**Product**
An elevating longitudinal seam welder on a column. It closes the straight seam of rolled steel shells.

**Who needs it and why**
- An integrator is fitting out a tank maker's bay. Shells are now tacked and welded by hand from scaffolding.
- Seam height changes with every diameter. The operator must be able to work beside the arc at any height.

**Work to be done**
- Shells 1.8 to 3.7 m in outside diameter, up to 2.25 m long, walls 1 to 8 mm
- Shell supports: 50 kN in all, with bracing and tackle
- One-sided MIG/MAG welding from outside, up to 350 A, seam after seam
- Steady torch travel from 0.2 to 3 m/min
- Powered torch adjustment: at least 80 mm across the seam and 120 mm in height, with a 15 kg tool load
- Both edges held down with at least 30 N per mm of seam on each side
- Edges brought to the seam line without measuring
- Height change from smallest to largest shell within 2.5 minutes

**Safety**
- Standing place beside the arc for 2,000 N
- No single failure in the lift may let the raised parts fall to the floor.

**Site**
- Indoor bay, 9.2 by 5.3 m, with 7.2 m clear height
- Concrete floor that takes anchors; installed mass without shell up to 10.5 t
- 400 V three-phase with neutral, air at 7 bar
- Spatter and grinding dust

**Business**
- 12 machines a year
- Middle of the market: cost matters, but a spoiled shell costs more than a better part.
- The maker is a steel fabrication shop. Its mill takes small pieces only, not long weldments, and this volume pays for no casting patterns or press dies.

## Design

**1. What the shells ask for**

On rolls 340 mm in diameter with axles 580 mm above the floor, a 1.8 m shell has its seam about 2.27 m up and a 3.7 m shell, with its rolls 1,100 mm off centre, about 4.12 m. The welding line must therefore move about 1.85 m. I give it 3.15 m, from 1,418 to 4,568 mm, which also brings the head down for service.

The main load cases are:
- 50 kN on the rolls
- about 37 kN of raised machine, plus 2 kN of people
- the clamping force, which turns out to be the largest of all

**2. Two fixed cantilevers and a travelling torch**

A telescoping boom could carry the torch, but its droop would change along the seam, and the edges would still need a clamp and backing. So nothing telescopes. One saddle carries a clamping beam above and a mandrel inside the shell, and the torch runs on a track fixed to the beam. Torch, clamp and backing rise together and keep their alignment.

The shell has to pass lengthwise over the mandrel. Fixed turning rolls would drag it across their tyres, so the rolls stand on two rail cars.

**3. Clamping: separate fingers and a closed loop**

- A single stiff bar would touch only the high spots of a rolled edge. Each side gets 34 aluminium fingers, 75 by 25 mm, with copper tips. Each rocks by itself under one flat air hose.
- At 7 bar about 80 mm of hose width stays in contact: 0.7 × 80 × 2,580 = 144 kN. With levers of 270 and 415 mm the tips get 94 kN, or 36 N per mm of seam.
- Open fingers leave 58 mm over the backing for the shell to enter.
- Both banks press the mandrel with 188 kN. As a plain cantilever it would sink nearly 9 mm: 73 N/mm × 2,690⁴ / (8 × 210,000 × 2.6×10⁸), counting its top and floor plates alone. A swinging latch therefore ties its nose to the beam.
- The latch takes up to 3/8 × 188 = 70 kN. Its 65 mm trunnion sees about 135 MPa (35 kN × 104 mm). The 40 mm journals see about 130 (35 kN × 23 mm) at a sharp shoulder, which needs a radius and a fatigue sum.
- The latch holes leave 2 mm under the nose pins, so that it still shuts when the mandrel sags. The price is that the nose may sink 2 mm before it is held. The height slide must follow that slope, unless welding tests show no need.

**4. Backing and edge location**

A 12 mm copper insert lies on an aluminium bar with two water tubes and a gas way. Its 72 mm middle land stands 5 mm above the shoulders, so a curved shell rests where the fingers press. The weld groove is 8 by 2 mm. Three blades, 686 mm apart, come down between fingers into this groove; the first edge butts on them, is clamped, and the blades withdraw. The outer two alone could not align a shell under 1.4 m, so the third stands midway, at the price of one more gap in the finger banks.

**5. Lift and fall protection**

- A full counterweight would add over 3 t to a 9.2 t machine and break the 10.5 t limit. A geared hoist lifts nearly the whole load instead, and a 270 kg tail weight mainly keeps the chain on its sprocket.
- Need: (39 kN − 2.7 kN of tail weight) × 0.093 m = 3.4 kN m. The reducer gives 4.3 kN m. At 17 mm/s the load takes 0.6 kW of the 1.1 kW brake motor, so the gearing may lose nearly 0.5 kW.
- The 40B-1 chain breaks at 355 kN, over nine times its load.
- The chain's pull holds a pawl clear against a 9.3 kN spring. If the pull is lost, the spring throws the pawl into windows 167 mm apart on the column, without air or current.
- The boom's moment is about 54 kN m. Over 952 mm between block pairs that is 14 kN on each of four blocks, against a catalogue 60 kN.
- The column is a 485 by 624 mm box with a 25 mm face. Stress at its foot is only about 9 MPa. Stiffness sets the size: its bending lowers the mandrel's nose about 2 mm, and the beam moves with it.
- The mill takes neither column nor saddle. Rails and blocks are aligned on screws, and 3 and 4 mm of poured resin forms their seats.

**6. Torch motion**

- At 3.75 m/min a 25 mm lead needs 150 rpm. The 25 mm screw whirls near 400 rpm over its 2.9 m span, so a 5 mm lead, at 750 rpm, is ruled out.
- Two like slides give 100 mm across and 150 mm in height. Each motor gives about 900 N through a 5 mm lead, against 147 N of tool load plus the slide's own moving parts. Brakes hold them when power fails.

**7. Roll cars**

- Each roll bracket slides on its own lead screw, from 725 to 1,158 mm off centre. A 3.7 m shell needs them at about 1,100 mm, where it clears the drive car's travel motor by about 35 mm; at the widest setting it would touch, so a stop at 1,100 mm has to be added, and a scale of settings by diameter, as smaller shells would touch sooner. With a 1.8 m shell shared evenly, each roll carries 17 kN and pushes outward with 11.5 kN; lips under the car's edge stop the bracket tipping.
- Travel: with 1.5% rolling drag assumed, 64 kN needs 0.96 kN. The drive gives 130 N m / 0.105 m = 1.24 kN.
- Turning: two driven rolls give 2 × 477 / 0.17 = 5.6 kN at the tread. Rolling drag at an assumed 3% takes 2 kN; the rest turns shells with off-centre bracing.

**8. Operator, cables and stops**

The platform hangs on the beam, so it always stands at the arc. The console swings on an arm from the carriage. Three energy chains serve lift, carriage and drive car, with bend radii of 217, 100 and 85 mm. A stop cuts motors and arc, while closed-centre valves leave clamps and latch as they are.

The guard rail stands 1,102 mm above the floor plate; posts 130 mm shorter would miss the usual 1,100. Saddle, floor and rails pass the ladder and its cage at about 122 mm, room for an arm. Rails run on beside the cage would pass it at 29 mm. A front stile 25 mm further forward would leave 97 mm to the saddle and, with a floor 65 mm longer, 50 mm to the floor's corner. The rear stile already stands at the column's edge, so the ladder is only 340 mm wide between its stiles. Its bottom rung lies about 215 mm above the base deck; without it the first step would be about 510 mm.

**Making it, at twelve a year**

- *Column, saddle, beam, mandrel, base:* mostly laser-cut S355 plate and sawn flats, welded. Flat plates and straight seams need no dies.
- *Hoist cheeks:* welded to their tie, then bored in line as one small bracket that fits the mill.
- *Platform, ladder, car frames:* mostly sawn tube and channel, welded.
- *Cabinets, console, covers:* sheet, folded where the shape needs it.
- *Fingers and tips:* sawn from flat bar and drilled, 68 of each, all alike.
- *Backing:* sawn flats, grooves and shoulders routed; at 2.69 m this is beyond the shop's mill and must be bought in.
- *Torch slides:* bodies and tables milled from flat bar; one design serves both axes.
- *Wheels, wheel axles, roll hubs:* turned. *Roll gears:* hobbed.
- *Bought:* guides, ball screws, gear motors, chain, hoses, cylinders, tyres, crane rail, welding set and controls.

**Assembly and service**

1. Anchor the base and lay the rails.
2. Build the column round its tail weight and bolt it down with sixteen M24.
3. Align the lift rails and pour their resin; fit blocks and hoist.
4. Hang the saddle with its pawl, and pour the block seats.
5. Bolt on the mandrel, then the beam with its fingers, then end plate and latch.
6. Add track, screw, carriage, slides, torch and console.
7. Add ladder, platform and cabinets, then the cars.

For a chain change, the saddle goes down and a screw through the column wall parks the tail weight; a hatch in the cap reaches its chain pin. Screws behind the beam's side covers free the finger banks for setting tip spacing. A jack screw sets mandrel height over 50 mm.

**Check against the brief**

- Diameter 1.8 to 3.7 m: met, with the rolls set in to 1,100 mm for the largest; the lift covers both seam heights with room to spare.
- Length 2.25 m: met, 2.55 m of torch travel.
- Walls 1 to 8 mm: clamping met, as the tips reach the backing; weld quality to be tested.
- 50 kN on the supports: the drives have the force by calculation; drag to be tested, rolls and cars to be proof-loaded.
- 350 A, seam after seam: 400 A source and water-cooled 500 A torch. A 2.25 m seam at 0.2 m/min takes 11 minutes, so the source must hold 350 A at 100% duty, which isn't shown; cooler capacity to be worked out, heat to be tested.
- Travel 0.2 to 3 m/min: top speed met, 3.75; steadiness at 0.2 to be tested.
- Torch adjustment and 15 kg: met, 100 and 150 mm. The full cross stroke needs the torch raised; between the shut fingers, 49 mm apart, the 19 mm nozzle has only about 15 mm each way. If the buyer, still to be asked, needs 80 mm there, the fingers must stand wider apart and the backing's 72 mm land must widen with them.
- Clamping 30 N/mm: 36 calculated at 7 bar; to be tested.
- Edge location: met by the three blades for shells over about 0.7 m long; a shorter one cannot reach two of them. The buyer has yet to name the shortest; it may need closer blades.
- Height change: met, 1,850 mm / 17 mm/s = about 109 s of the 150 allowed.
- Standing place, 2,000 N: provided; to be proof-loaded.
- No fall to the floor: missed for failures at the motor. The pawl answers a broken chain, hoist shaft or gear, though the boom may drop a window pitch or more first, and pawl, pivot and catch strip have to be calculated for that shock, then tested. A failed motor brake leaves the chain tight, so the pawl stays out and the boom can run down; a broken motor shaft may do the same, through the gearing's drag. The hoist needs a second brake or an overspeed trip. Where it acts has to be worked out, since a second brake on the motor would be lost with the motor's shaft.
- Bay: met, about 8.2 by 4.6 m of 9.2 by 5.3. Height: met, 6.44 m of 7.2 with the boom at the top.
- Mass: met, 9.2 t estimated, of 10.5.
- 400 V and 7 bar: met; servo and cooler take 230 V from phase to neutral, clamping needs 7 × 30 / 36 = 5.8 bar, latch and blades 6.
- Spatter and dust: guides have wipers and the hoses shields, but the cabinet doors' air slots and the car cabinet's vent grille are open and need filter mats.
- Price: not costed.

Weak spots:
- The ladder end of the platform has no gate, and a self-closing one must shut it. What it hangs on and closes against has to be worked out, as the way in between rail and saddle is only 446 mm wide. ISO 14122-2 allows no less than 500 at a narrow place, so the outer rail must move out.
- The tail weight cannot be taken out of the finished column; whether it needs a bolted opening is a question for the buyer.
- The lift is not sized to carry a shell, so the cars must keep its weight. A mandrel raised too far would still pick one up. The reducer's 4.3 kN m is reached at a pull of 4.3 / 0.093 + 2.7 = 49 kN, so a load cell in the pin of the saddle's chain anchor stops the rise at 43 kN. Its overrun under a stiffly braced shell is to be tested.

**Not yet fit to carry people**

The model that follows still lacks the hoist's second brake or overspeed trip and the gate at the ladder. Its release waits for both, for the wider way in, and for the tests of platform, pawl and load cell.

design.py (build123d, millimetres) builds the pieces and their assembly, and ends with product, the parts list, where each made piece names the folder of its shop programs. Part 1 of 7:

FILE: design.py
"""Elevating longitudinal seam welder on a column, with two roll cars. The column stands at the origin and the mandrel points to -x."""
import functools
from collections import Counter
from math import acos, atan2, cos, degrees, dist, hypot, pi, radians, sin, tan

from build123d import *


YELLOW, BLACK, GREY, PALE = "#e0a812 paint", "#15191c paint", "#77828a paint", "#d5d7d8 paint"
S355, S235, DC01, C45, ALU, PROFILE = "structural steel S355", "mild steel S235", "steel DC01", "steel C45", "aluminium 6061-T6", "aluminium 6063-T6"
UP, DOWN, NOSE, BACK, NEAR, FAR = (0, 0, 1), (0, 0, -1), (-1, 0, 0), (1, 0, 0), (0, -1, 0), (0, 1, 0)
BOTH = (-1, 1)
PITCH = {3: 0.5, 4: 0.7, 5: 0.8, 6: 1, 8: 1.25, 10: 1.5, 12: 1.75, 14: 2, 16: 2, 20: 2.5, 24: 3}
CLEAR = {3: 3.4, 4: 4.5, 5: 5.5, 6: 6.6, 8: 9, 10: 11, 12: 13.5, 16: 17.5, 20: 22, 24: 26}
CAP_HEAD = {3: (5.5, 2.5), 4: (7, 3), 5: (8.5, 4), 6: (10, 5), 8: (13, 6), 10: (16, 8), 12: (18, 10), 16: (24, 14), 20: (30, 17)}  # ISO 4762: head, key
HEXAGON = {6: (10, 4, 5.2), 8: (13, 5.3, 6.8), 10: (16, 6.4, 8.4), 12: (18, 7.5, 10.8), 16: (24, 10, 14.8), 20: (30, 12.5, 18), 24: (36, 15, 21.5)}  # flats, head, nut
WASHER = {6: (6.4, 12, 1.6), 12: (13, 24, 2.5), 16: (17, 30, 3), 24: (25, 44, 4)}  # ISO 7089: bore, outside, thickness
LOCKING, CLINCH_HOLE, TOOTHED_T = "ISO7040", 5.4, 0.8  # nylon-insert nuts; the hole for a self-clinching M4 nut; toothed washers
KEY = {18: (6, 6, 3.5), 35: (10, 8, 5), 80: (22, 14, 9)}  # DIN 6885 by shaft: width, height, depth of the seat


def grid(xs, ys):
    return [(x, y) for x in xs for y in ys]


def corners(x, y):
    return grid((-x, x), (-y, y))


def row(count, pitch, middle=0):
    return [middle + pitch * (k - (count - 1) / 2) for k in range(count)]


def polar(r, angle):
    return r * cos(radians(angle)), r * sin(radians(angle))


def circle_of(count, d, start=0):
    return [polar(d / 2, start + 360 * k / count) for k in range(count)]


def about(at, points):
    return [(at[0] + x, at[1] + y) for x, y in points]


def turned_by(points, angle):
    return [polar(hypot(x, y), degrees(atan2(y, x)) + angle) for x, y in points]


def mirrored(half):
    return [*half, *[(-p[0], *p[1:]) for p in half[::-1]]]


# Base and floor
TAB_T, TAB_X, TAB_W, TAB_L = 10, (-1470, -390, 590), 165, 215
LEG_IN, LEG_W, LEG_WALL, LEG_TOP, LEG_REAR, LEG_NOSE = 680, 100, 12, 195, 725, -1715
LEG_LINE = [(LEG_REAR, TAB_T), (LEG_REAR, LEG_TOP), (-1560, LEG_TOP), (LEG_NOSE, 60), (LEG_NOSE, TAB_T)]
CROSS_X, CROSS_W, CROSS_H = (-730, -235, 235, 680), 80, 160
DECK_X, DECK_Y, DECK_T = (-770, 470), 760, 25
DECK_TOP = LEG_TOP + DECK_T
HOOD_Y, HOOD_LINE = 197, [(DECK_X[0], DECK_TOP), (-895, DECK_TOP), (-990, 143), (-990, 35)]
RAIL_Y, RAIL_END, RAIL_L, RAIL_H, RAIL_HEAD = 580, -6850, 6000, 55, 45  # DIN 536 A45
TRAY_Y, TRAY_W, TRAY_L, RAIL_ANCHORS = 205, 110, 3850, grid((-46, 46), row(12, 500, RAIL_L / 2))

# Column
FLANGE_X, FLANGE_Y, FLANGE_T = 460, 575, 25
FLANGE_BOLTS = grid((-400, 400), (-500, -110, 110, 500)) + grid((-310, -70, 90, 310), (-500, 500))
COL_FOOT, COL_TOP = DECK_TOP + FLANGE_T, 5690
COL_FRONT, COL_REAR, COL_Y, FACE_Y, FACE_T, SIDE_T, REAR_T = -250, 235, 312, 370, 25, 12, 20
COL_IN = COL_Y - SIDE_T
DIAPHRAGM_Z = row(6, 900, 3100)
GUSSET_T, GUSSET_X, GUSSET_FRONT, GUSSET_REAR = 20, (-170, 215), 305, 200
CAP_Y, CAP_T, EAR_X, EYE_AT = 415, 20, (-200, 140), (-90, 375)
CAP_TOP = COL_TOP + CAP_T
HATCH_AT, HATCH_BOLTS, CABLE_RAIL_Z, CABLE_RAIL_L = (-130, 185), corners(86, 81), row(6, 750, 3550), 570
STRIP_Z, STRIP_L, STRIP_W, STRIP_T, CATCH_PITCH, CATCHES = 3055, 2495, 130, 20, 167, 13
GUIDE_Y, GUIDE_Z, GUIDE_L = 325, 3280, 4720
RAIL_BED, BLOCK_PAD = 3, 4  # under the lift's rails and over its blocks
RAILS = {15: dict(w=15, h=15, waist=11, pitch=60, m=4, sink=5.3, top=28, gap=4.3, block=(61, 39, 34), holes=(13, 13), tap=(4, 5)),  # ISO 12090 profile rails
         25: dict(w=23, h=22, waist=17, pitch=60, m=6, sink=9, top=36, gap=5.5, block=(84, 58, 48), holes=(17.5, 17.5), tap=(6, 8)),
         35: dict(w=34, h=29, waist=25, pitch=80, m=8, sink=12, top=55, gap=7.5, block=(138, 106, 70), holes=(36, 25), tap=(8, 12))}
HOIST_X, HOIST_Z, CHEEK_Y, CHEEK_T, CHEEK_R, CHEEK_TIE = -220, 5852, 44, 15, 85, (25, 90)
CHAIN_PITCH, CHAIN_ROLLER, SPROCKET_TEETH, SPROCKET_W = 63.5, 39.37, 9, 36  # ISO 606 40B-1
CHAIN_R = CHAIN_PITCH / 2 / sin(pi / SPROCKET_TEETH)
WEIGHT_X, FALL_X = HOIST_X + CHAIN_R, HOIST_X - CHAIN_R
REDUCER_BOLTS, LID_BOLTS, LID_T, HOIST_KEY_AT, HOIST_KEY_L = circle_of(8, 135, 22.5), circle_of(4, 140, 45), 20, 130, 200
HOIST_MOTOR_AT, HOIST_MOTOR_X = 530, 95
HOIST_D, HOIST_L, HOIST_SEAT, HOIST_BEARING_W, HOIST_JOURNAL = 80, 239, 100, 25, 55.015  # the journal is ground to 55 m5
WEIGHT_TOP, WEIGHT_T, WEIGHT_PLAY, WEIGHT_GUIDE_Z, PARK_Z = 2700, 60, 5, 1230, 5400
STOP_X, STOP_T, STOP_BACK, BUFFER_AT, BUFFER_H, STRIKER_Z = 170, 20, 75, (0, 128), 80, -120
LIMITS = [(108, STOP_T + BUFFER_H + 20), (140, STOP_T + BUFFER_H)]  # working and final limit switch at each end
LOOP_X, LOOP_Y, LOOP_Z, LOOP_FIXED, LANE = -30, (346, 780), 2460, 3900, 50
LANES = row(5, LANE, LOOP_X)
LOOP_R, LOOP_GUIDE_Z, LINK_H = (LOOP_Y[1] - LOOP_Y[0]) / 2, 900, 34
LOOP_GUIDE_L, LOOP_GUIDE_X, LOOP_GUIDE_H, LOOP_GUIDE_T, LOOP_LIP, SHOE_Z, SHOE_PLAY = 2600, 129, 55, 3, -165, (-75, 150), 0.3
LIFT = (-2750, 400)

# Ladder and cage
STILE_X, LADDER_Y, TUBE = (-170, 210), -592, 40  # the saddle's back passes the front stile at 122
RUNG_Z = row(18, 297, 2946.5)
STANDOFF_Z, FOOT_T, FOOT_BOLTS = (1000, 2690, 3860, 5180), 10, [(0, -47), (0, 47)]
HOOP_Z, HOOP_T, HOOP_RUN, HOOP_R = (*row(4, 1060, 3875), 5705), 8, 280, 300
CAGE_BARS = [(0, -128), *[(polar(HOOP_R, a)[0] - HOOP_R, polar(HOOP_R, a)[1] - HOOP_RUN) for a in (-72, -90)]]

# Cabinets, shelf and floor post
CABINET_X, CABINET_Z, CABINET = 340, 1740, (352, 650, 880)  # depth, width, height
CAR_CABINET, CAR_CABINET_Y = (228, 550, 390), 520
SKIN, FLOOR_T, FRAME_T, EARTH_AT = 2, 5, 6, (200, 195)
CABINET_BOLTS, CAR_CABINET_BOLTS = grid((60, 220), (SIDE_T / 2 - COL_Y, COL_Y - SIDE_T / 2)), grid((40, 190), (-150, 150))
GLANDS, CAR_GLANDS = grid((290,), row(9, 55)) + grid((235,), row(5, 55)), grid((170,), row(5, 50))
AIR_SET_AT, GAS_VALVE_AT, BRACKET_BOND, FLOOR_BOND = (150, -330), (150, -600), (250, -60), (90, -220)
DIN_Z, CAR_DIN_Z, DIN_L, DIN_SCREWS = (140, 400, 700), 220, 480, (-230, 230)
CAR_ISOLATOR_AT, CAR_VENT_AT, FAN_AT = (120, 95), (120, 285), (192, 778)
ISOLATOR_AT = (235, 110)  # on the far wall, 1850 above the floor
DOOR_D, DOOR_INSET, DOOR_SWING, HINGE_OFF, HINGE_INSET, LOCK_INSET, LOCK_TURN = 18, 16, 180, 8, 90, 50, 90
SHELF_X, SHELF_Y, SHELF_Z, SHELF_H, EDGE_T = (523, 1245), 700, 460, 100, 8
COOLER_AT, COOLER, SOURCE_AT, SOURCE = (865, -405), (405, 510, 445), (770, 400), (420, 500, 480)
POST_AT, POST_H, POST_ANCHORS, PEDAL_AT, PEDAL_SCREWS = (-372, -2462), 898, [(68, 55), (68, -45), (-50, 60)], (-100, -85), [(0, 108), (0, -108)]
PEDAL_HOOD, PEDAL_HOOD_Y, PEDAL_HOOD_R, PEDAL_W, PEDAL_H = [(88, 0), (88, 65), (64, 138), (-156, 138), (-180, 65), (-180, 0)], (-215, -85), 25, 136, 64
DESK_W, DESK_LINE, DESK_SIDE_T, DESK_PANEL_L, DESK_RIM = 146, [(130, 0), (130, 78), (-130, 50), (-130, 0)], 4, 248, 26
DESK_GUARD, DESK_SLOT = [(136, -2, 4), (136, 68, 12), (112, 114, 18), (-108, 91, 14), (-132, 62, 10), (-132, -2, 4)], (15, 130, 16)  # the slot: over the panel, long, high
DESK_BUTTONS, DESK_STOP, DESK_BOLTS = grid((-32, 32), (-80, -32, 16)), (0, 78), grid((-100, 100), (-14,))

# Saddle and beam: heights count from the top of the beam
BEAM_TOP, LEAN, PLATE = 4870, 21, 25
SLOPE, COS, SIN = tan(radians(LEAN)), cos(radians(LEAN)), sin(radians(LEAN))
SADDLE_Y, SADDLE_FRONT, SADDLE_TOP, SADDLE_FLOOR, SADDLE_T, WEB_Y = 795, -750, 20, -1090, 15, 150
SADDLE_BACK = COL_FRONT - RAIL_BED - RAILS[35]["top"] - BLOCK_PAD - PLATE
SADDLE_IN = SADDLE_FRONT + PLATE
SADDLE_L = SADDLE_BACK - SADDLE_IN
BLOCK_PADS, BLOCK_PAIR = grid((-GUIDE_Y, GUIDE_Y), (-948, 4)), row(2, 144)
LIFT_BLOCKS = [(y, z + a) for y, z in BLOCK_PADS for a in BLOCK_PAIR]
BLOCK_BOLTS = [(y + b, z + a) for y, z in LIFT_BLOCKS for a, b in corners(*RAILS[35]["holes"])]
SADDLE_COVER_X, SADDLE_COVER_BOLTS, ANCHOR_Z = -612, grid((-100, 100), (-50, -590, -1130)), 150
PAWL_AT, PAWL_L, PAWL_OUT, PAWL_TAIL, PAWL_T, PAWL_PIVOT, PAWL_GAP, LUG_T = (-372, -410), 170, 10, (-90, 0), 40, 35, 20.5, 20
TRIP_L, YOKE_PIN, YOKE_T, LINK_T, LINK_PIN = 153, -80, 50, 6, 12
ANCHOR_BLOCK, ANCHOR_H, ANCHOR_X, YOKE_GUIDE = (100, 120), 104, -333, (140, 31, 6)
YOKE_Z = ANCHOR_Z - ANCHOR_H - TRIP_L
LINK_ENDS = [(FALL_X, YOKE_Z + YOKE_PIN), *about(PAWL_AT, turned_by([PAWL_TAIL], -PAWL_OUT))]
LINK_L = dist(*LINK_ENDS)
VALVES_AT, REGULATOR_AT, BOARD_AT, WEB_BOND, VALVE_ROW, COILS = (-612, -480), (-612, -690), (-612, -260), (-612, -180), row(4, 24), row(7, 15, 6)
VALVE_BOLTS, AIR_SET_BOLTS, BOARD_HOLES = [(0, -72), (0, 72)], [(-45, 0), (45, 0)], corners(65, 30)
PLUG_Y, CABLE_PLUG, REGULATOR_PLUG, REED_PLUG = 25, -29, 25, 49  # the valve board's two rows of plugs, and the middles of the three in the lower row
SADDLE_TOOLING, FLANGE_TOOLING = grid((-220, 220), (-300, -950)), grid((-400, 400), (-150, -420))  # holes that the plates are held by
BEAM_L = 2650
BEAM_ROOT = SADDLE_FRONT - PLATE
BEAM_MID, BEAM_END = BEAM_ROOT - BEAM_L / 2, BEAM_ROOT - BEAM_L - PLATE
GIRDER_OUT, GIRDER_IN, GIRDER_H, CHORD_W, CHORD_T, WALL_T, THROAT = 640, 270, 510, 380, 12, 10, 72
WALL_H = (GIRDER_H - 2 * CHORD_T - WALL_T * SIN) / COS
PANEL_PITCH, PANEL_AT, PANEL, PANEL_BOLTS = 612, -283, (578, 285), corners(272, 126)
END_BOLTS = [*[(y - 74 * k * SLOPE, -46 - 74 * k) for y, count in ((556, 6), (289, 5)) for k in range(count)], (425, -46), (293, -377)]
END_WINDOW, NAME_Z, NAME_BOLTS = (400, -148), -185, [(-185, 0), (185, 0)]
ROOT_BOLTS = mirrored([*[(y, 24) for y in (90, 270, 450, 630)], *[(GIRDER_OUT + 80 + z * SLOPE, z) for z in row(5, 110, -260)]])
BEAM_EYE, HOSE_WAY = (-760, 355), (330, -330)

# Finger banks
FINGERS, FINGER_W, FINGER_T, FINGER_TAIL, FINGER_L = 34, 75, 25, 54, 456
FINGER_TOP, FINGER_PITCH, GAUGE_GAP = FINGER_T / 2, FINGER_W + 0.5, 6
GAUGE_X = [s * (9 * FINGER_PITCH + GAUGE_GAP) for s in (-1, 0, 1)]  # each gauge's blade comes down between two fingers
FINGER_X = [x + GAUGE_GAP * (sum(x > gauge for gauge in GAUGE_X) - len(GAUGE_X) / 2) for x in row(FINGERS, FINGER_PITCH)]
PIVOT_Y, PIVOT_Z, FINGER_DROOP, FINGER_SWING, KNUCKLE, POST_D = 440, -565, 7.5, 7.8, 10, 20
TIP_ROOT, TIP_L, TIP_T, TIP_SCREWS, SHIELD_Y, SHIELD_T = -360, 74, 10, [(-22, -375), (22, -375)], -358, 1.5
BANK_L, BAR_L, SUPPORT_T, SUPPORT_Y, TIP_SET = 2606, 2580, 15, (85, 495), 9
SUPPORT_Z = -GIRDER_H - SUPPORT_T
SUPPORT_BOLTS, SEAT_RIB_X, SETTER_X, SETTER_Y = [(x + a, 400) for x in row(4, PANEL_PITCH) for a in row(3, 210)], row(9, 315), row(2, 1800), THROAT + CHORD_W + 100
SPRING_Y, SPRING_Z, SPRING_L, SPRING_FREE, SPRING_D, SPRING_WIRE = 478, -557, 40, 49, 20, 3
HOSE_Y, HOSE_W, HOSE_T, SEAT_T, STEM_AT = -270, 150, 10, 12, (1100, 190)
GAUGE_STROKE, GAUGE_AT, GAUGE_BOLTS, GAUGE_AIR, GAUGE_W, BLADE_T, BLADE_BOLTS = 175, -430, corners(12, 100), (75, 200), 80, 3, [(-19, 35), (-7, 35)]

# Latch
HINGE_X, HINGE_Z, LATCH_OPEN, LATCH_SWING, HINGE_Y, BLOCK_W, BLOCK_BOLT = -3520, -439, 75, 80, 108, 50, 55
LATCH_NECK, TRUNNION = -52, 65
RAM_TOP, RAM_PIN, CLEVIS_Y, CLEVIS_T, SHELF_TOP = (-3635, -20), (-65, -415), 16, 20, -45

# Mandrel: heights count from the top of the backing
BACKING_TOP, MANDREL_L, BACKING_W, COPPER_T, BACKING_T, MANDREL_H, MANDREL_LEAN, MANDREL_WALL = 4168, 2690, 200, 12, 25, 338, 9, 20
MANDREL_MID, MANDREL_TOP = BEAM_ROOT - MANDREL_L / 2, -COPPER_T - BACKING_T
BOX_END = PLATE - MANDREL_L / 2
MANDREL_WINDOWS, NOSE_PINS = row(4, 697, 70), grid((-185, 0, 185), (-236,))
MANDREL_BOLTS, MANDREL_SET, ROOT_FOOT, JACK_X = grid((-235, 235), (-15, -135, -255)), 50, -360, -768
NOSE_BOLTS, NOSE_LUG_Z, DRAW_X = mirrored([(162, -150), (178, -280)]), -215, 60 - MANDREL_L / 2
BACKING_BOLTS, WORK_AT, LAND_W, CROWN = grid(row(8, 370), (-80, 80)), (1050, 72), 72, 5
WATER_Y, WATER_D, WATER_BEND, WATER_DROP, GROOVE, GAS_WAY = 30, 10, 25, 60, (8, 2), (2620, 24, 14)
PORTS = [*grid((-1180, 1180), (-WATER_Y, WATER_Y)), (1250, 0)]  # water and backing gas
WATER_END = -COPPER_T - WATER_D / 2 - WATER_DROP
GAS_HOLES = [(x, 2 * (-1) ** k) for k, x in enumerate(row(52, 50))]

# Track, carriage and head: heights count from the top of the beam, lengths on the carriage from the torch
TRACK_X, TRACK_Y, TRACK_Z, TRACK_L, TRACK_W, TRACK_H, TRACK_END_T = -1935, 515, 255, 2910, 90, 180, 12
TRACK_FACE, TRACK_FOOT, TRACK_TOP = TRACK_Y - TRACK_W / 2, TRACK_Z - TRACK_H / 2, TRACK_Z + TRACK_H / 2
TRACK_RAILS, TRACK_RAIL_L, TRACK_END_BOLTS, ROD_AT, TRACK_BUFFER = (-68, 68), 2880, grid((-22, 22), row(4, 45)), (-65, -151), (-59, 0)
PEDESTAL_X, PEDESTAL_BOLTS, PEDESTAL_SCREWS = row(3, 1058, -2017), corners(155, 55), corners(65, 28)
TRAY_X, TRAY_Z, TRAY_BOLTS, DOG_SENSOR = (-2450, -950), 135, row(4, 450, -1700), (280, TRACK_Y + 20)
TRACK_TRAY_H, TRAY_BOLT_Z = 70, 185
TRACK_TRAY_W, TRACK_CHAIN_R, TRACK_CHAIN_FIXED, TRACK_CHAIN_BEND, TOW_X = 112, 100, -2400, -1490, -370
TRACK_CHAIN_Y, TRACK_CHAIN_Z, HEAD_WAY_Z = TRACK_Y + (TRACK_W + TRACK_TRAY_W) / 2, TRAY_Z + 4 + LINK_H / 2 + TRACK_CHAIN_R, 476
TRACK_LANES, RISER_X = row(3, LINK_H, TRACK_CHAIN_Y), SADDLE_BACK - 60
SPINDLE_D, SPINDLE_LEAD, SPINDLE_END, SPINDLE_BEARING, SPINDLE_WAY = 25, 25, 18, (20, 47, 20.6), 38  # the bearings are 3204
HOUSING_D, HOUSING_L, HOUSING_BOLTS = 75, 35, circle_of(4, 60, 45)
WORM_AT, WORM_W, WORM_OFFSET, WORM_BOLTS, SERVO_FACE, SERVO_TOP = 78, 78, 40, corners(30, 40), 80, 182
NUT_FORK_X, NUT_FORK_T, NUT_FORK_BOLTS = 135, 15, [polar(25.5, a) for a in (90, 135, 225, 270)]  # DIN 69051 nut flange
TORCH_X, TRAVEL = -1640, (-1735, 815)
LIMIT_DOGS = [(TORCH_X + DOG_SENSOR[0] + end - 5 * s, DOG_SENSOR[1]) for end, s in zip(TRAVEL, BOTH)]  # two screw heads on the track, 5 before each buffer
CARRIAGE_X, CARRIAGE_T, CARRIAGE_TOP = (-5, 335), 12, 397
CARRIAGE_Y = TRACK_FACE - RAILS[25]["top"]
TRACK_BLOCKS = grid((40, 290), [TRACK_Z + z for z in TRACK_RAILS])
CARRIAGE_BOLTS = [(x + a, z + b) for x, z in TRACK_BLOCKS for a, b in corners(*RAILS[25]["holes"])]
FEEDER_AT, FEEDER_BOLTS, JUNCTION_AT, JUNCTION_BOLTS = (292, 660), [(-85, 0), (85, 0)], (38, 660), [(0, 45), (-35, 45)]
SPOOL_AT, SPOOL_Y = (210, 708), 765
SLIDE_L, SLIDE_W, SLIDE_H, SLIDE_FLOOR, SLIDE_END, SLIDE_RAIL_Y, SLIDE_RAIL_L, SCREW_Z = 280, 170, 68, 12, 15, 50, 278, 36
TABLE_L, TABLE_TOP, TABLE_X, MOUNT_L, SCREW_LEAD = 120, 76, -5, 45, 5
SLIDE_WALL, TABLE_W, KEEL, COVER_WAY = 10, 146, (28, 14), (57.5, 60)
HOME_GAP = 1  # from each home sensor to its aluminium table
SLIDE_BLOCKS, HOME_AT, SCREW_SEATS = corners(32, SLIDE_RAIL_Y), (8, 54), (147, 148)  # the bearings' inner faces: the fixed one, and the idle one, which floats
TABLE_BOLTS, SLIDE_BOLTS, SLIDE_END_BOLTS = corners(32, 66.5), corners(115, 22), grid((-80, 80), (10, 56))
NUT_BOLTS, STEPPER_BOLTS = circle_of(4, 38, 45), corners(23.57, 23.57)  # DIN 69051 nut flange, NEMA 23 face
CROSS_AT, UPRIGHT_AT, CROSS, STROKE = (170, 305, 490), (0, 188, 355), 50, 75
CLAMP_Z, HOLDER_BOLTS, CLAMP_BOLTS, CAMERA_Y, CAMERA_BOLTS, ARM_BOLTS = 5, grid((-60, 60), (160, 225)), corners(25, 25), -125, [(-26, -30), (26, 30)], [(-25, 45), (25, 45)]
MAST_AT, MAST_TOP, CONSOLE_AT, CONSOLE_TOP, SWIVEL_Z, ARM_Z, ARM_D, SWIVEL = (-20, 500), 996, (-155, -72), 1028, 1070, 1130, 54, 150
ARM_L = hypot(CONSOLE_AT[0] - MAST_AT[0], CONSOLE_AT[1] - MAST_AT[1])
ARM_ANGLE = degrees(atan2(CONSOLE_AT[1] - MAST_AT[1], CONSOLE_AT[0] - MAST_AT[0]))
MAST_BOLTS, COUPLING_BOLTS, MAST_ENTRY = circle_of(4, 110, 45), circle_of(4, 98, 45), 88
HEAD_BOLTS = about(FEEDER_AT, FEEDER_BOLTS) + about(JUNCTION_AT, JUNCTION_BOLTS) + about(MAST_AT, MAST_BOLTS)
CONSOLE_W, CONSOLE_LINE = 296, [(-83, 0), (-83, -278), (-234, -425), (-143, -508), (84, -303), (84, 0)]
SCREEN_Z, STOP_Z, SCREEN_BOLTS, KEYPAD_BOLTS = -148, -36, corners(94, 69), corners(127, 82)
KEYS = [(-75, 55), (0, 55), *grid(row(4, 60), (0,)), (-28, -55), (28, -55)]

# Platform: heights count from the top of the beam
WALK_X, WALK_Y, WALK_Z, WALK_H, PAD_T = (-3325, -305), (-1261, -705), -455, 60, 10
WALK_TOP = WALK_Z + WALK_H / 2
TREAD_T, TREAD_IN, SILL_IN = 4, -655, -495  # the floor ends within 20 mm of saddle and beam
# the tread plates meet on the fourth joist, and the strut bears the sixth
JOIST_X, ARM_X, BRACE_Z, BRACE_ANGLE, PAD_BOLTS, STRUT_AT = (-3305, -2808, -2311, -1815, -1291, -767.5, -325), (-3345, -2100, -855), -80, 30, [(-50, 0), (50, 0)], (-440, -790)
GUARD_X, GUARD_Z, STUB_X = row(6, 607, -1784.5), (-340, 150, 661), row(5, 698, -1754)
PADS = [*[(x, WALK_Z) for x in ARM_X], (ARM_X[0], BRACE_Z)]

# Roll cars
DRIVE_X, IDLE_X, DRIVE_SPAN, IDLE_SPAN, CAR_RUN = -3470, -4915, 1130, 850, (-1750, 1900)
CAR_L, CAR_WEB, CAR_FLANGE, CAR_FOOT, CAR_TOP, TIE_Y, TIE_W = 2740, 235, 65, 210, 370, 820, 60
WHEEL_X, WHEEL_D, AXLE_D, BOGIE_GAP, BOGIE_T, BOGIE_X = 410, 210, 35, 55, 20, 535
WHEEL_Z, CAP_BOLTS = RAIL_H + WHEEL_D / 2, circle_of(3, 128, 90)
FLANGE_PLAY, CAM_L, CAM_Y, CAM_TOP = 5, 120, RAIL_Y + RAIL_HEAD / 2 + 15, 48
FLOOR_CHAIN_R, FLOOR_CHAIN_FIXED, FLOOR_CHAIN_BEND = 85, -3050, -4050
FLOOR_CHAIN_Z = 3 + LINK_H / 2 + FLOOR_CHAIN_R
GUARD_LINE = [(BOGIE_X, 120), (BOGIE_X, 255), (WHEEL_X, CAR_TOP), (CAR_WEB + CAR_FLANGE, CAR_TOP)]
GEARBOX_Y, GEARBOX_SHAFT, STUB_END, TORQUE_BOLTS, SLEEVE = -70, 115, 400, [(-45, 45), (45, 45)], 50
LEAD_X, LEAD_Z, LEAD_D, LUG_Y, COLLAR_Y, COLLAR_W, LEAD_BOLTS = (-150, -80), 280, 24, 110, 1300, 16, [(0, -25), (0, 25)]
BED_T, BED_X, BED_IN, IDLE_BED, DRIVE_BED = 15, 275, -170, 235, 477
BED_TOP, GIB_X, GIB_BOLTS = CAR_TOP + BED_T, 212, (-150, 190)
GIB_L, GIB_T, LIP_T, TIE_H, TIE_WAY, CHOCK_H = GIB_BOLTS[1] - GIB_BOLTS[0] + 40, 10, 12, 120, CAR_WEB + 60, 50
ROLL_Z, ROLL_D, ROLL_W, BAND_D, FORK_X, FORK_T, ROLL_AXLE = 580, 340, 290, 250, 175, 20, 50
GEAR_MODULE, GEAR_TEETH, ROLL_PINION_TEETH, GEAR_X, GEAR_T, GEAR_BOLTS = 5, 60, 44, 150, 20, circle_of(6, 170)
GEAR_Y, MOUNT_X, MOUNT_BOLTS = GEAR_MODULE * (GEAR_TEETH + ROLL_PINION_TEETH) / 2, 105, circle_of(4, 115, 45)
COWL_X, COWL_BOLTS, VENT_AT, VENT_BOLTS = 234, (-190, 0, 190), (350, 570), [(-52, -57), (52, 57)]
MOTOR_LEAD, BEARER_Y, STAND_BOLTS = (-120, 270), 380, grid((MOUNT_X + 29,), (GEAR_Y - 55, GEAR_Y + 105))
EARTH_BOLTS = corners(288, CAR_L / 2 - 20)
COWL_LINE = [(DRIVE_BED + 3, CAR_TOP), (DRIVE_BED + 3, 708), (200, 730), (90, 730)]


# ---------------------------------------------------------------- features that many pieces share
PIECES, FEATURES, drawn = {}, {}, {}  # each piece's entry in the parts list, and its stock, bends and holes
# A standard part has one line in the parts list; these are its further uses.
SHARED = {
    "Beam cover screw": ("Hatch screw", "Saddle cover screw", "Name plate screw", "Cowl screw"), "Vent screw": ("Fan screw", "Din rail screw", "Slide cover screw", "Console screw", "Desk screw", "Blade screw"),
    "Vent nut": ("Fan nut", "Din rail nut", "Console nut", "Desk nut"), "Head screw": ("Cabinet screw", "Carriage screw", "Swivel screw"), "Torque screw": ("Gearbox foot screw",),
    "Track rail screw": ("Worm box screw", "Table screw"), "Track sensor": ("Home sensor", "Car sensor"), "Track sensor nut": ("Lift sensor nut", "Home sensor nut", "Car sensor nut"),
    "Platform screw": ("Ladder screw",), "Tip screw": ("Valve screw", "Service screw"), "Ball nut screw": ("Pedal screw",), "Lift block screw": ("Track end screw", "Lid screw"),
    "End plate screw": ("Spool screw", "Support screw", "Pedestal screw"), "Pedestal washer": ("Support washer",), "Gauge screw": ("Housing screw",), "Track screw": ("Limit dog",),
    "Slide base screw": ("Tray screw",), "Gearbox screw": ("Cap screw",), "Pinion set screw": ("Elbow set screw", "Torch set screw"), "Shelf nut": ("Earth nut",), "Tie grommet": ("Bed grommet",),
    "Camera screw": ("Lead nut screw", "Spindle nut screw"), "Earth bolt": ("Bond screw",), "Earth washer": ("Bond washer",), "Setting nut": ("Link nut",),
}
PART_OF = {use: name for name, uses in SHARED.items() for use in uses}


def listed(name, make, entry):
    """Builds a piece and enters it in the parts list."""
    drawn.clear()
    drawn.update(holes=[], threads=[], seats=[])
    part = make()
    part.label = name
    FEATURES[name] = dict(drawn)
    PIECES[PART_OF.get(name, name)] = {**entry, **({"threads": drawn["threads"]} if drawn["threads"] else {})}
    return part


def piece(**entry):
    def marked(make):
        folder = make.__name__.removeprefix("make_")
        name = folder.replace("_", " ").capitalize()
        return functools.cache(functools.wraps(make)(lambda: listed(name, make, entry if "bought" in entry else {"folder": folder, **entry})))
    return marked


def made(material, finish):
    return piece(material=material, finish=finish)


def bought(name, finish, grams, material="steel"):
    return piece(bought=name, finish=finish, grams=grams, material=material)


def outline(points):
    """A sketch through (x, y), or (x, y, corner radius)."""
    if sum(a[0] * b[1] - b[0] * a[1] for a, b in zip(points, [*points[1:], points[0]])) < 0:
        points = points[::-1]
    with BuildSketch() as s:
        Polygon(*[p[:2] for p in points], align=None)
        for x, y, r in (p for p in points if len(p) == 3):
            fillet(s.vertices().sort_by_distance((x, y, 0))[0], r)
    return s.sketch


def panel(x0, x1, y0, y1, r=0):
    return outline([(x, y, r) if r else (x, y) for x, y in ((x0, y0), (x1, y0), (x1, y1), (x0, y1))])


def lug(points, centre, r):
    """A sketch that runs anticlockwise through the points, and closes over a round end."""
    def touch(p, way):
        a = atan2(p[1] - centre[1], p[0] - centre[0]) + way * acos(r / hypot(p[0] - centre[0], p[1] - centre[1]))
        return centre[0] + r * cos(a), centre[1] + r * sin(a)
    start, end = touch(points[-1], 1), touch(points[0], -1)
    with BuildSketch() as s:
        with BuildLine():
            Polyline(end, *points, start)
            TangentArc(start, end, tangent=Vector(start) - Vector(points[-1]))
        make_face()
    return s.sketch


def sector(r, start, end):
    with BuildSketch() as s:
        with BuildLine():
            Polyline(polar(r, end), (0, 0), polar(r, start))
            CenterArc((0, 0), r, start, end - start)
        make_face()
    return s.sketch


def block(x0, x1, y0, y1, z0, z1, r=0, mode=Mode.ADD):
    extrude(Pos(0, 0, z0) * panel(x0, x1, y0, y1, r), z1 - z0, dir=UP, mode=mode)


def boss(at, way, d, length, mode=Mode.ADD):
    add(Solid.make_cylinder(d / 2, length, Plane(at, z_dir=way)), mode=mode)


def hexagon(flats, z0, z1, mode=Mode.ADD):
    extrude(Pos(0, 0, z0) * outline(circle_of(6, flats / cos(pi / 6))), z1 - z0, dir=UP, mode=mode)


def windows(points, w, h, r, on=Plane.XY, reach=70):
    """Cut-outs with round corners or round ends."""
    with BuildSketch(on) as s:
        with Locations(*points):
            if w == h == 2 * r:
                Circle(r)
            elif 2 * r == min(w, h):
                SlotOverall(max(w, h), min(w, h), rotation=0 if w > h else 90)
            else:
                RectangleRounded(w, h, r)
    extrude(s.sketch, reach, both=True, mode=Mode.SUBTRACT)


def holes(points, d, depth, way=DOWN, blind=False, **work):
    """Holes from (x, y, z) along way; (x, y) goes down through a plate as thick as depth. work: tap (its pitch), ream, bore, flat, sink or pocket."""
    r, points = d / 2, [(*p, depth)[:3] for p in points]
    mouth = [(r, 0)]
    if "sink" in work:
        mouth = [(work["sink"] / 2, 0), (r, work["sink"] / 2 - r)]
    if "pocket" in work:
        across, deep = work["pocket"]
        mouth = [(across / 2, 0), (across / 2, deep), (r, deep)]
    floor = [(0, depth)]
    if blind and "tap" in work:
        core, under = r - work["tap"] / 2, depth + 3 * work["tap"]
        floor = [(core, depth), (core, under), (0, under + 0.6 * core)]
    tool = Solid.revolve(Face(Wire.make_polygon([(x, 0, z) for x, z in [(0, 0), *mouth, (r, depth), *floor]])), 360, Axis.Z)
    with Locations(*[Location(Plane(p, z_dir=way)) for p in points]):
        add(tool, mode=Mode.SUBTRACT)
    for p in points:
        drawn["holes"].append(dict(at=p, way=tuple(way), d=d, depth=depth, blind=blind, **work))
        if "tap" in work:
            thread(d, p, tuple(Vector(p) + Vector(way) * depth), False, work["tap"])


def thread(d, start, end, male=True, pitch=None):
    drawn["threads"].append({"male": male, "d": d, "pitch": pitch or PITCH[d], "from": start, "to": end})


def tapped(points, m, depth, way=DOWN, blind=False, pitch=None):
    holes(points, m, depth, way, blind, tap=pitch or PITCH[m])


def counterbored(points, m, depth, way=DOWN, deep=None):
    holes(points, CLEAR[m], depth, way, pocket=(CAP_HEAD[m][0] + 1, deep or m))


def countersunk(points, m, depth, way=DOWN):
    holes(points, CLEAR[m], depth, way, sink=2.24 * m)  # ISO 10642 head


def flat(w, h):
    return dict(type="rect", w=w, h=h)


def hollow(w, h, wall):
    return dict(type="box", w=w, h=h, wall=wall, r=2 * wall)


def pipe(d, wall):
    return dict(type="tube", d=d, wall=wall)


def channel(w, h, wall):
    return dict(type="channel", w=w, h=h, wall=wall)


def bar(stock, length, start=0, end=0):
    """A length of stock along z; start and end are the bevels of its cuts."""
    kind, w, h, d, wall = (stock.get(k) for k in ("type", "w", "h", "d", "wall"))
    with BuildSketch(Plane.XY.offset(-100)) as s:
        if kind == "rect":
            Rectangle(w, h)
        elif kind == "box":
            RectangleRounded(w, h, 2 * wall)
            RectangleRounded(w - 2 * wall, h - 2 * wall, wall, mode=Mode.SUBTRACT)
        elif kind == "channel":
            add(outline(mirrored([(w / 2, 0), (w / 2, h), (w / 2 - wall, h), (w / 2 - wall, wall)])))
        elif kind == "angle":
            add(outline([(0, 0), (w, 0), (w, wall), (wall, wall), (wall, h), (0, h)]))
        else:
            Circle(d / 2)
            if wall:
                Circle(d / 2 - wall, mode=Mode.SUBTRACT)
    extrude(s.sketch, length + 200, dir=UP)
    for z, bevel, keep in ((0, start, Keep.TOP), (length, end, Keep.BOTTOM)):
        split(bisect_by=Plane((0, 0, z), z_dir=(0, -sin(radians(bevel)), cos(radians(bevel)))), keep=keep)
    drawn.update(stock=stock, length=length, bevels=(start, end))


def extrusion(section, length):
    """A length of an aluminium profile along z."""
    extrude(section, length, dir=UP)
    drawn.update(section=section, length=length, bevels=(0, 0))


def bend_radius(t):
    return t if t < 3 else 1.5 * t


def folded(line, t, width, radius=None):
    """Sheet folded along a line in the xy plane, with its metal to the left of it, and width along z."""
    ways = [(Vector(b) - Vector(a)).normalized() for a, b in zip(line, line[1:])]
    outer, inner, r = [], [], radius or bend_radius(t)
    for p, a, b in zip(line, [ways[0], *ways], [*ways, ways[-1]]):
        q = Vector(p) + Vector(-a.Y - b.Y, a.X + b.X) * (t / (1 + a.dot(b)))
        turn = a.cross(b).Z
        outer.append((*p, r + t * (turn > 0)) if a != b else p)
        inner.append((q.X, q.Y, r + t * (turn < 0)) if a != b else (q.X, q.Y))
    extrude(outline(outer + inner[::-1]), width, dir=UP)
    drawn.update(line=line, t=t, width=width, radius=r)


def cheek_of(line, t, *more, radius=None):
    """The flat side that closes a folded sheet."""
    return outline([line[0], *[(*p, (radius or bend_radius(t)) + t) for p in line[1:-1]], line[-1], *more])


def turned(outside, inside=None):
    """A body of revolution about z; both lines are (diameter, z), with z rising."""
    inside = inside or [(0, outside[0][1]), (0, outside[-1][1])]
    revolve(Plane.XZ * outline([(d / 2, z) for d, z in outside + inside[::-1]]), Axis.Z)
    drawn.update(outside=outside, inside=inside)


def key_seat(d, z, length, s=1):
    """A seat for a parallel key in a shaft along z, toward +x or -x."""
    w, _, deep = KEY[d]
    windows([(0, z)], w, length, w / 2, Plane.YZ.offset(s * d / 2), deep)
    drawn["seats"].append(dict(d=d, z=z, length=length, w=w, deep=deep, side=s))


def keyway(d, z0, z1, twin=False):
    w, h, deep = KEY[d]
    to = d / 2 + h - deep + 0.3
    block(-to if twin else 0, to, -w / 2, w / 2, z0, z1, mode=Mode.SUBTRACT)
    drawn.update(keyway=dict(type="keyway", w=w, to=to))


def tooth_gaps(module, teeth, z0, z1):
    """Involute teeth of 20 degrees, cut into a blank; one tooth points along +x."""
    r, backlash = module * teeth / 2, 0.06 * module
    base, root = r * cos(radians(20)), r - 1.25 * module
    involute = lambda a: tan(a) - a
    half = lambda at: degrees((pi * module / 2 + backlash) / (2 * r) - involute(radians(20)) + involute(acos(min(base / at, 1))))
    radii = [max(base, root) + (r + 1.1 * module - max(base, root)) * k / 4 for k in range(5)]
    with BuildSketch() as gap:
        with BuildLine():
            for s in BOTH:
                Spline(*[polar(at, s * half(at)) for at in radii])
            Line(*[polar(radii[-1], s * half(radii[-1])) for s in BOTH])
            Polyline(*dict.fromkeys(polar(at, s * half(at)) for at, s in ((radii[0], -1), (root, -1), (root, 1), (radii[0], 1))))
        make_face()
    extrude([(Pos(0, 0, z0) * Rot(0, 0, 360 * (k + 0.5) / teeth) * gap.sketch).face() for k in range(teeth)], z1 - z0, dir=UP, mode=Mode.SUBTRACT)
    drawn.update(gear={"module": module, "teeth": teeth, "backlash": backlash, "from": z0, "to": z1})


# ---------------------------------------------------------------- standard parts
@functools.cache
def make_screw(name, standard):
    kind, size = standard.split(" M")
    m, length = map(int, size.split("x"))

    def screw():
        with BuildPart() as p:
            boss((0, 0, 0), DOWN, m, length)
            key = {4: 2.5, 5: 3, 6: 4, 8: 5, 10: 6, 12: 8}.get(m)
            if kind == "ISO4762":
                boss((0, 0, 0), UP, CAP_HEAD[m][0], m)
                hexagon(CAP_HEAD[m][1], 0.45 * m, m, Mode.SUBTRACT)
            elif kind == "ISO4017":
                hexagon(HEXAGON[m][0], 0, HEXAGON[m][1])
            elif kind == "ISO7380":
                head = {4: 7.6, 5: 9.5}.get(m, 1.75 * m)
                turned([(head, 0), (head, 0.17 * m), (0.8 * m, 0.55 * m)])
                hexagon(key, 0.2 * m, 0.55 * m, Mode.SUBTRACT)
            elif kind == "ISO10642":
                turned([(m, -0.62 * m), (2.24 * m, 0)])
                hexagon(key, -0.45 * m, 0, Mode.SUBTRACT)
            else:
                hexagon(m / 2, -0.5 * m, 0, Mode.SUBTRACT)
        return p.part
    return listed(name, screw, {"bought": standard})


@functools.cache
def make_nut(name, m, kind="ISO4032", fine=""):
    def nut():
        with BuildPart() as p:
            if kind == "CLINCH":
                turned([(CLINCH_HOLE, -0.9), (CLINCH_HOLE, 0), (7.9, 0), (7.9, 2)])
            else:
                hexagon(HEXAGON[m][0], 0, m / 2 if kind == "ISO4035" else HEXAGON[m][2])
            if kind == LOCKING:
                boss((0, 0, 0), UP, 1.3 * m, 1.2 * m)
            Hole(m / 2)
        return p.part
    return listed(name, nut, {"bought": f"{kind} M{m}{fine}"})


@functools.cache
def make_washer(name, m):
    bore, outer, t = WASHER[m]
    return listed(name, lambda: length_of(pipe(outer, (outer - bore) / 2), t), {"bought": f"ISO7089 M{m}"})


@functools.cache
def make_toothed_washer(name):  # bites into bare metal under an earth lug; drawn flat
    return listed(name, lambda: length_of(pipe(15, 3.3), TOOTHED_T), {"bought": "toothed lock washer DIN 6798 A 8.4", "material": "spring steel", "finish": "zinc steel"})


@functools.cache
def make_pivot(name, d, length, m):
    def pivot():
        with BuildPart() as p:
            hexagon(HEXAGON[m][0] + 6, 0, HEXAGON[m][1])
            turned([(m, -length - 1.4 * m), (m, -length), (d - 1, -length), (d - 0.05, 0.5 - length), (d - 0.05, 0)])
            thread(m, (0, 0, -length), (0, 0, -length - 1.4 * m))
        return p.part
    return listed(name, pivot, {"bought": f"hexagon shoulder bolt {d} x {length}, thread M{m}", "material": "steel", "finish": "blackened steel"})


@functools.cache
def make_ring(name, number):
    """The inner or the outer ring of a sealed bearing, as its name says."""
    d, outer, width = {6001: (12, 28, 8), 3204: SPINDLE_BEARING, 2207: (35, 72, 23), 6210: (50, 90, 20), 22211: (55, 100, 25)}[number]
    between = d + 0.32 * (outer - d)

    def ring():
        with BuildPart() as p:
            race = lambda play: [(between + play - deep, width * k / 4) for k, deep in enumerate((0, 0, 0.15 * (outer - d), 0, 0))]  # the rolling row is drawn with the outer ring
            turned(*((race(0), [(d, 0), (d, width)]) if "inner" in name else ([(outer, 0), (outer, width)], race(0.06))))
        return p.part
    kind = {6001: "BEARING", 3204: "sealed double-row angular contact bearing", 2207: "sealed self-aligning ball bearing", 6210: "sealed ball bearing", 22211: "sealed spherical roller bearing"}[number]
    return listed(name, ring, {"bought": f"{kind} {number}", "material": "bearing steel 100Cr6", "finish": "bright steel"})


def rail_holes(size, length):
    return row(round(length / RAILS[size]["pitch"]), RAILS[size]["pitch"])


def rail_section(size, play=0):
    w, waist, h = RAILS[size]["w"] / 2 + play, RAILS[size]["waist"] / 2 + play, RAILS[size]["h"]
    return Plane.YZ * outline(mirrored([(w, 0), (w, 0.45 * h), (waist, 0.58 * h), (waist, 0.68 * h), (w, 0.8 * h), (w, h + play)]))


def profile_rail(size, length):
    with BuildPart() as p:
        extrude(rail_section(size), length / 2, both=True)
        counterbored(grid(rail_holes(size, length), (0,)), RAILS[size]["m"], RAILS[size]["h"], deep=RAILS[size]["sink"])
    return p.part


def rail_block(size):
    (overall, steel, width), top, gap = RAILS[size]["block"], RAILS[size]["top"], RAILS[size]["gap"]
    with BuildPart() as p:
        block(-steel / 2, steel / 2, -width / 2, width / 2, gap, top)
        block(-overall / 2, overall / 2, 1 - width / 2, width / 2 - 1, gap, top - 2)  # end caps with wipers
        extrude(rail_section(size, 0.1), overall, both=True, mode=Mode.SUBTRACT)
        tapped([(x, y, top) for x, y in corners(*RAILS[size]["holes"])], *RAILS[size]["tap"])
    return p.part


def parallel_key(d, length):
    """Drawn where it lies in a shaft along z."""
    w, h, deep = KEY[d]
    with BuildPart() as p:
        with BuildSketch(Plane.YZ.offset(d / 2 - deep)):
            SlotOverall(length, w, rotation=90)
        extrude(amount=h)
    return p.part


def length_of(stock, length, start=0, end=0):
    with BuildPart() as p:
        bar(stock, length, start, end)
    return p.part


def plate_of(sketch, t):
    with BuildPart() as p:
        extrude(sketch, t, dir=UP)
    return p.part


def sheet_of(line, t, width, radius=None):
    with BuildPart() as p:
        folded(line, t, width, radius)
    return p.part


def stud_buffer(d, h, m):
    with BuildPart() as p:
        turned([(m, -10), (m, 0), (d, 0), (d, h - 2), (d - 4, h)])
        thread(m, (0, 0, 0), (0, 0, -10))
    return p.part


def cable_bush(d, bore):  # its holding ribs are drawn as a plain shank
    with BuildPart() as p:
        turned([(d - 1, -7), (d + 0.1, -6), (d + 0.1, 0), (d + 5, 0), (d + 4, 2)], [(bore, -7), (bore, 2)])
    return p.part


def proximity_switch():
    with BuildPart() as p:
        turned([(9, -55), (9, -45), (12, -45), (12, 0)])
        thread(12, (0, 0, -45), (0, 0, 0), pitch=1)
    return p.part


def chain_bend(r, h, w):
    """The links that lie in an energy chain's bend, round z on the side of -x. The bend rolls at half the speed of the moving end."""
    with BuildPart() as p:
        with BuildSketch(Plane.YZ):
            with Locations((r, 0)):
                Rectangle(h, w)
                Rectangle(h - 6, w - 10, mode=Mode.SUBTRACT)
        revolve(axis=Axis.Z, revolution_arc=180)
        with Locations(*[(0, 0, s * w / 2) for s in BOTH]):
            with PolarLocations(r, 5, 120, 150):
                Box(h + 2, 2, 3, mode=Mode.SUBTRACT)  # the seams between the links
    return p.part


# ---------------------------------------------------------------- base and floor
@made(S355, BLACK)
def make_anchor_tab():
    with BuildPart() as p:
        extrude(panel(-TAB_W / 2, TAB_W / 2, 0, TAB_L, 10), TAB_T)
        holes(grid((-48, 48), (TAB_L - 40,)), 22, TAB_T)  # for M20 floor anchors
    return p.part


@made(S355, BLACK)
def make_tab_rib():
    return plate_of(outline([(0, 0), (75, 0), (75, 15), (15, 160), (0, 160)]), TAB_T)


@made(S355, BLACK)
def make_leg_side():
    return plate_of(cheek_of(LEG_LINE, 6), LEG_WALL)


@made(S235, BLACK)
def make_leg_top():
    return sheet_of(LEG_LINE, 6, LEG_W - 2 * LEG_WALL)


@made(S355, BLACK)
def make_cross_beam():
    return length_of(hollow(CROSS_W, CROSS_H, 6), 2 * LEG_IN)


@made(S355, BLACK)
def make_deck():
    with BuildPart() as p:
        extrude(panel(*DECK_X, -DECK_Y, DECK_Y, 10), DECK_T)
        windows([(0, 0)], 340, 500, 50)
        tapped(FLANGE_BOLTS, 24, DECK_T)
    return p.part


@made(S235, BLACK)
def make_cable_hood():
    with BuildPart() as p:
        folded(HOOD_LINE, 3, 2 * HOOD_Y)
        windows([(75, 70)], 56, 90, 5, Plane.YZ.offset(HOOD_LINE[-1][0]), 5)
    return p.part


@made(S235, BLACK)
def make_cable_hood_side():
    return plate_of(cheek_of(HOOD_LINE, 3, (DECK_X[0], HOOD_LINE[-1][1])), 3)


@bought("crane rail DIN 536 A45, 6 m, foot drilled for M12 floor anchors", BLACK, 132600)
def make_floor_rail():
    half = RAIL_HEAD / 2
    with BuildPart() as p:
        extrude(outline(mirrored([(62.5, 0), (62.5, 8), (27, 11), (12, 15), (12, 31), (half, 35), (half, RAIL_H, 4)])), RAIL_L, dir=UP)
        holes([(x, 0, z) for x, z in RAIL_ANCHORS], 14, 12, FAR)
    return p.part


@made(S235, BLACK)
def make_rail_stop():
    with BuildPart() as p:
        bar(dict(type="angle", w=100, h=200, wall=12), 120)
        holes([(60, 12, z) for z in (30, 90)], CLEAR[16], 12, NEAR)
    return p.part


@made(S235, BLACK)
def make_wheel_chock():  # stops the drive car short of the base
    return length_of(flat(30, CHOCK_H), 80)


@made(S235, BLACK)
def make_rail_cam():  # behind the far rail's head; it stops the drive car's motor 40 mm before each end
    return length_of(flat(30, 10), CAM_L)


@made(S235, BLACK)
def make_floor_tray():
    return length_of(channel(TRAY_W, 35, 3), TRAY_L)


@bought("energy chain 34 x 102, bend radius 85, 2150 long", "#3c4044 plastic", 2400, "PA6")
def make_floor_chain():
    return chain_bend(FLOOR_CHAIN_R, LINK_H, 3 * LINK_H)


# ---------------------------------------------------------------- column
@made(S355, YELLOW)
def make_foot_flange():
    with BuildPart() as p:
        extrude(panel(-FLANGE_X, FLANGE_X, -FLANGE_Y, FLANGE_Y, 45), FLANGE_T)
        windows([(0, 0)], 340, 500, 50)
        holes(FLANGE_BOLTS, CLEAR[24], FLANGE_T)
    return p.part

@made(S355, YELLOW)
def make_column_face():
    with BuildPart() as p:
        bar(flat(FACE_T, 2 * FACE_Y), COL_TOP - COL_FOOT)  # a wide flat
        tapped([(-FACE_T / 2, s * GUIDE_Y, GUIDE_Z - COL_FOOT + z) for s in BOTH for z in rail_holes(35, GUIDE_L)], 8, FACE_T, BACK)
    return p.part


@made(S355, YELLOW)
def make_column_side():
    with BuildPart() as p:
        bar(flat(COL_REAR - COL_FRONT - FACE_T, SIDE_T), COL_TOP - COL_FOOT)
        tapped([(WEIGHT_X - SIDE_X, SIDE_T / 2, PARK_Z - COL_FOOT)], 16, SIDE_T, NEAR)  # the screw that parks the tail weight for transport and chain changes
    return p.part


SIDE_X = (COL_REAR + COL_FRONT + FACE_T) / 2
LADDER_FEET = grid(STILE_X, STANDOFF_Z)


@made(S355, YELLOW)
def make_column_ladder_side():
    with BuildPart() as p:
        bar(flat(COL_REAR - COL_FRONT - FACE_T, SIDE_T), COL_TOP - COL_FOOT)
        tapped([(x - SIDE_X, -SIDE_T / 2, z + b - COL_FOOT) for x, z in LADDER_FEET for _, b in FOOT_BOLTS], 10, SIDE_T, FAR)
    return p.part


@made(S355, YELLOW)
def make_column_back():
    return length_of(flat(REAR_T, 2 * COL_IN), COL_TOP - COL_FOOT)


@made(S355, YELLOW)
def make_column_rib():  # a diaphragm
    with BuildPart() as p:
        extrude(outline([(-75, -COL_IN), (COL_REAR - REAR_T, -COL_IN, 25), (COL_REAR - REAR_T, COL_IN, 25), (-75, COL_IN)]), 10)
        windows([(70, 0)], 130, 400, 50)
    return p.part


@made(S235, YELLOW)
def make_weight_guide():
    with BuildPart() as p:
        bar(channel(WEIGHT_T + 2 * WEIGHT_PLAY + 10, 45, 5), COL_TOP - 50 - WEIGHT_GUIDE_Z)
        holes([(0, 0, PARK_Z - WEIGHT_GUIDE_Z)], 22, 5, FAR)
    return p.part


@made(S235, YELLOW)
def make_weight_rest():  # closes the foot of a guide
    return length_of(flat(80, 20), 90)


@made(S235, BLACK)
def make_tail_weight():  # keeps the chain on its sprocket
    with BuildPart() as p:
        extrude(panel(5 + WEIGHT_PLAY - COL_IN, COL_IN - 5 - WEIGHT_PLAY, -1000, 0, 20), WEIGHT_T)
        holes([(COL_IN - 5 - WEIGHT_PLAY, PARK_Z - WEIGHT_TOP + LIFT[0], WEIGHT_T / 2)], 25, 40, NOSE, blind=True)  # meets the parking screw with the saddle down
        tapped([(0, 0, WEIGHT_T / 2)], 24, 55, NEAR, blind=True)
    return p.part


@made(S355, YELLOW)
def make_column_gusset():
    return plate_of(outline([(15, 0), (200, 0), (200, 25), (45, 615), (0, 615), (0, 15)]), GUSSET_T)


@made(S355, YELLOW)
def make_column_cap():
    with BuildPart() as p:
        extrude(panel(COL_FRONT, COL_REAR + 10, -CAP_Y, CAP_Y, 10), CAP_T)
        windows([(WEIGHT_X, 0)], 76, 2 * CHEEK_Y, 10)
        windows([HATCH_AT], 150, 140, 30)  # with the saddle down, a hand reaches the tail weight's chain pin here
        tapped(about(HATCH_AT, HATCH_BOLTS), 6, CAP_T)
    return p.part


@made(DC01, YELLOW)
def make_cap_hatch():
    with BuildPart() as p:
        extrude(panel(-97, 97, -92, 92, 8), SKIN)
        holes(HATCH_BOLTS, CLEAR[6], SKIN)
    return p.part


@made(S235, YELLOW)
def make_cable_rail():  # the cables on the column's back are clipped to its lips
    return length_of(channel(40, 20, 4), CABLE_RAIL_L)


@made(S355, YELLOW)
def make_lifting_ear():
    eye = (CAP_Y - COL_Y + 40, -24)
    with BuildPart() as p:
        extrude(lug([(CAP_Y - COL_Y, CAP_T), (CAP_Y - COL_Y, 0), (0, 0), (0, -120)], eye, 46), 20, dir=UP)
        holes([eye], 54, 20)
    return p.part


@made(S355, YELLOW)
def make_cap_eye():
    with BuildPart() as p:
        extrude(lug([(-70, 0), (70, 0)], (0, 62), 46), 20, dir=UP)
        holes([(0, 62)], 54, 20)
    return p.part


@made(S355, YELLOW)
def make_catch_strip():  # in two lengths
    with BuildPart() as p:
        extrude(outline(mirrored([(STRIP_W / 2, 0), (STRIP_W / 2, STRIP_L, 25)])), STRIP_T)
        windows([(0, CATCH_PITCH * (k + 0.5)) for k in range(CATCHES)], 50, 66, 5)
    return p.part


LIFT_GUIDE = "profile rail and carriage 35, long, 4720 long, 60.2 kN"


@bought(LIFT_GUIDE, YELLOW, 29700, "bearing steel")
def make_lift_rail():
    return profile_rail(35, GUIDE_L)


@bought("steel-filled epoxy chocking resin, poured, 0.5 l", "dark grey plastic", 800, "resin")
def make_rail_bed():  # injected behind the aligned rail, whose screws are tightened once it has cured: no mill here takes the column
    with BuildPart() as p:
        block(-GUIDE_L / 2, GUIDE_L / 2, -RAILS[35]["w"] / 2, RAILS[35]["w"] / 2, 0, RAIL_BED)
        holes(grid(rail_holes(35, GUIDE_L), (0,)), CLEAR[8], RAIL_BED)
    return p.part


@bought(LIFT_GUIDE, "ground steel", 1920, "bearing steel")
def make_lift_block():
    return rail_block(35)


@made(S355, YELLOW)
def make_lift_stop():
    with BuildPart() as p:
        extrude(outline([(STOP_BACK, 0), (STOP_BACK, 185), (-60, 185, 15), (-60, 0)]), STOP_T)
        tapped([BUFFER_AT], 12, STOP_T)
    return p.part


@made(S355, YELLOW)
def make_stop_gusset():  # two behind each stop
    return plate_of(outline([(0, 0), (175, 0), (175, -20), (20, -220), (0, -220)]), 12)


@made(S235, YELLOW)
def make_limit_plate():  # holds the switches beside the striker's way
    with BuildPart() as p:
        extrude(panel(88, 160, 0, STOP_T + BUFFER_H + 40, 5), 10)
        tapped(LIMITS, 12, 10, pitch=1)
    return p.part


@bought("rubber crane buffer 100 x 80 with M12 stud, 63 kN", "black rubber", 850, "rubber")
def make_lift_buffer():
    return stud_buffer(100, BUFFER_H, 12)


@bought("inductive proximity switch M12 x 1, 8 mm range, 24 V, with plug", "nickel", 30, "brass")
def make_lift_sensor():  # the striker passes its face at 4 mm
    return proximity_switch()


@made(S355, YELLOW)
def make_loop_bracket():  # the fixed end of the lift's energy chain
    with BuildPart() as p:
        extrude(outline(mirrored([(140, 0), (140, 72, 10)])), 10)
        windows([(0, LOOP_Y[0] - COL_Y)], len(LANES) * LANE, LANE, 10)
    return p.part


@made(S235, YELLOW)
def make_loop_guide():  # the fixed run of the lift's energy chain hangs in it, and the bend's shoe runs on its lip
    x, inner, lip = LOOP_GUIDE_X, LOOP_GUIDE_H - LOOP_GUIDE_T, LOOP_LIP
    return sheet_of([(lip, inner), (-x, inner), (-x, 0), (x, 0), (x, LOOP_GUIDE_H)], LOOP_GUIDE_T, LOOP_GUIDE_L)


@bought("closed energy chain 50 x 250, bend radius 217, 4530 long, with sliding guide shoe", "#14171a plastic", 15500, "PA6")
def make_lift_energy_chain():  # the shoe lies in the bend and keeps the links in their guide as they slide under it; drawn in one with the bend
    top, under, lip, wall = LOOP_GUIDE_H + SHOE_PLAY, LOOP_GUIDE_H - LOOP_GUIDE_T - SHOE_PLAY, LOOP_LIP - SHOE_PLAY, LOOP_GUIDE_X + SHOE_PLAY
    shoe = [(wall, top), (wall, 43), (137, 43), (137, 75), (-177, 75), (-177, 42), (-140, 42), (-140, under), (lip, under), (lip, top)]
    bend = chain_bend(LOOP_R, LANE, len(LANES) * LANE)
    with BuildPart() as p:
        extrude(Plane.YZ.offset(SHOE_Z[0]) * outline([(sum(LOOP_Y) / 2 - COL_Y - y, x) for x, y in shoe]), SHOE_Z[1] - SHOE_Z[0], dir=BACK)
        with BuildSketch():
            add(sector(LOOP_R, 90, 180))
            Circle(LOOP_R - LANE / 2 + 1.5, mode=Mode.SUBTRACT)
        extrude(amount=len(LANES) * LANE / 2 - 3, both=True, mode=Mode.SUBTRACT)
        add(bend)
    return p.part


# ---------------------------------------------------------------- hoist
def hoist_cheek(z, way):
    front, foot = COL_FRONT - HOIST_X, CAP_TOP - HOIST_Z
    extrude(lug([(-CHEEK_R, foot - 25), (front - 8, foot - 120), (front, foot - 120), (front, foot), (CHEEK_R, foot)], (0, 0), CHEEK_R), CHEEK_T, dir=UP)
    holes([(0, 0, z)], HOIST_SEAT - 0.02, CHEEK_T, way, bore=True)  # M7 for the 22211 and the reducer's pilot


@made(S355, YELLOW)
def make_drive_cheek():
    with BuildPart() as p:
        hoist_cheek(0, UP)
        countersunk([(x, y, 0) for x, y in REDUCER_BOLTS], 12, CHEEK_T, UP)
    return p.part
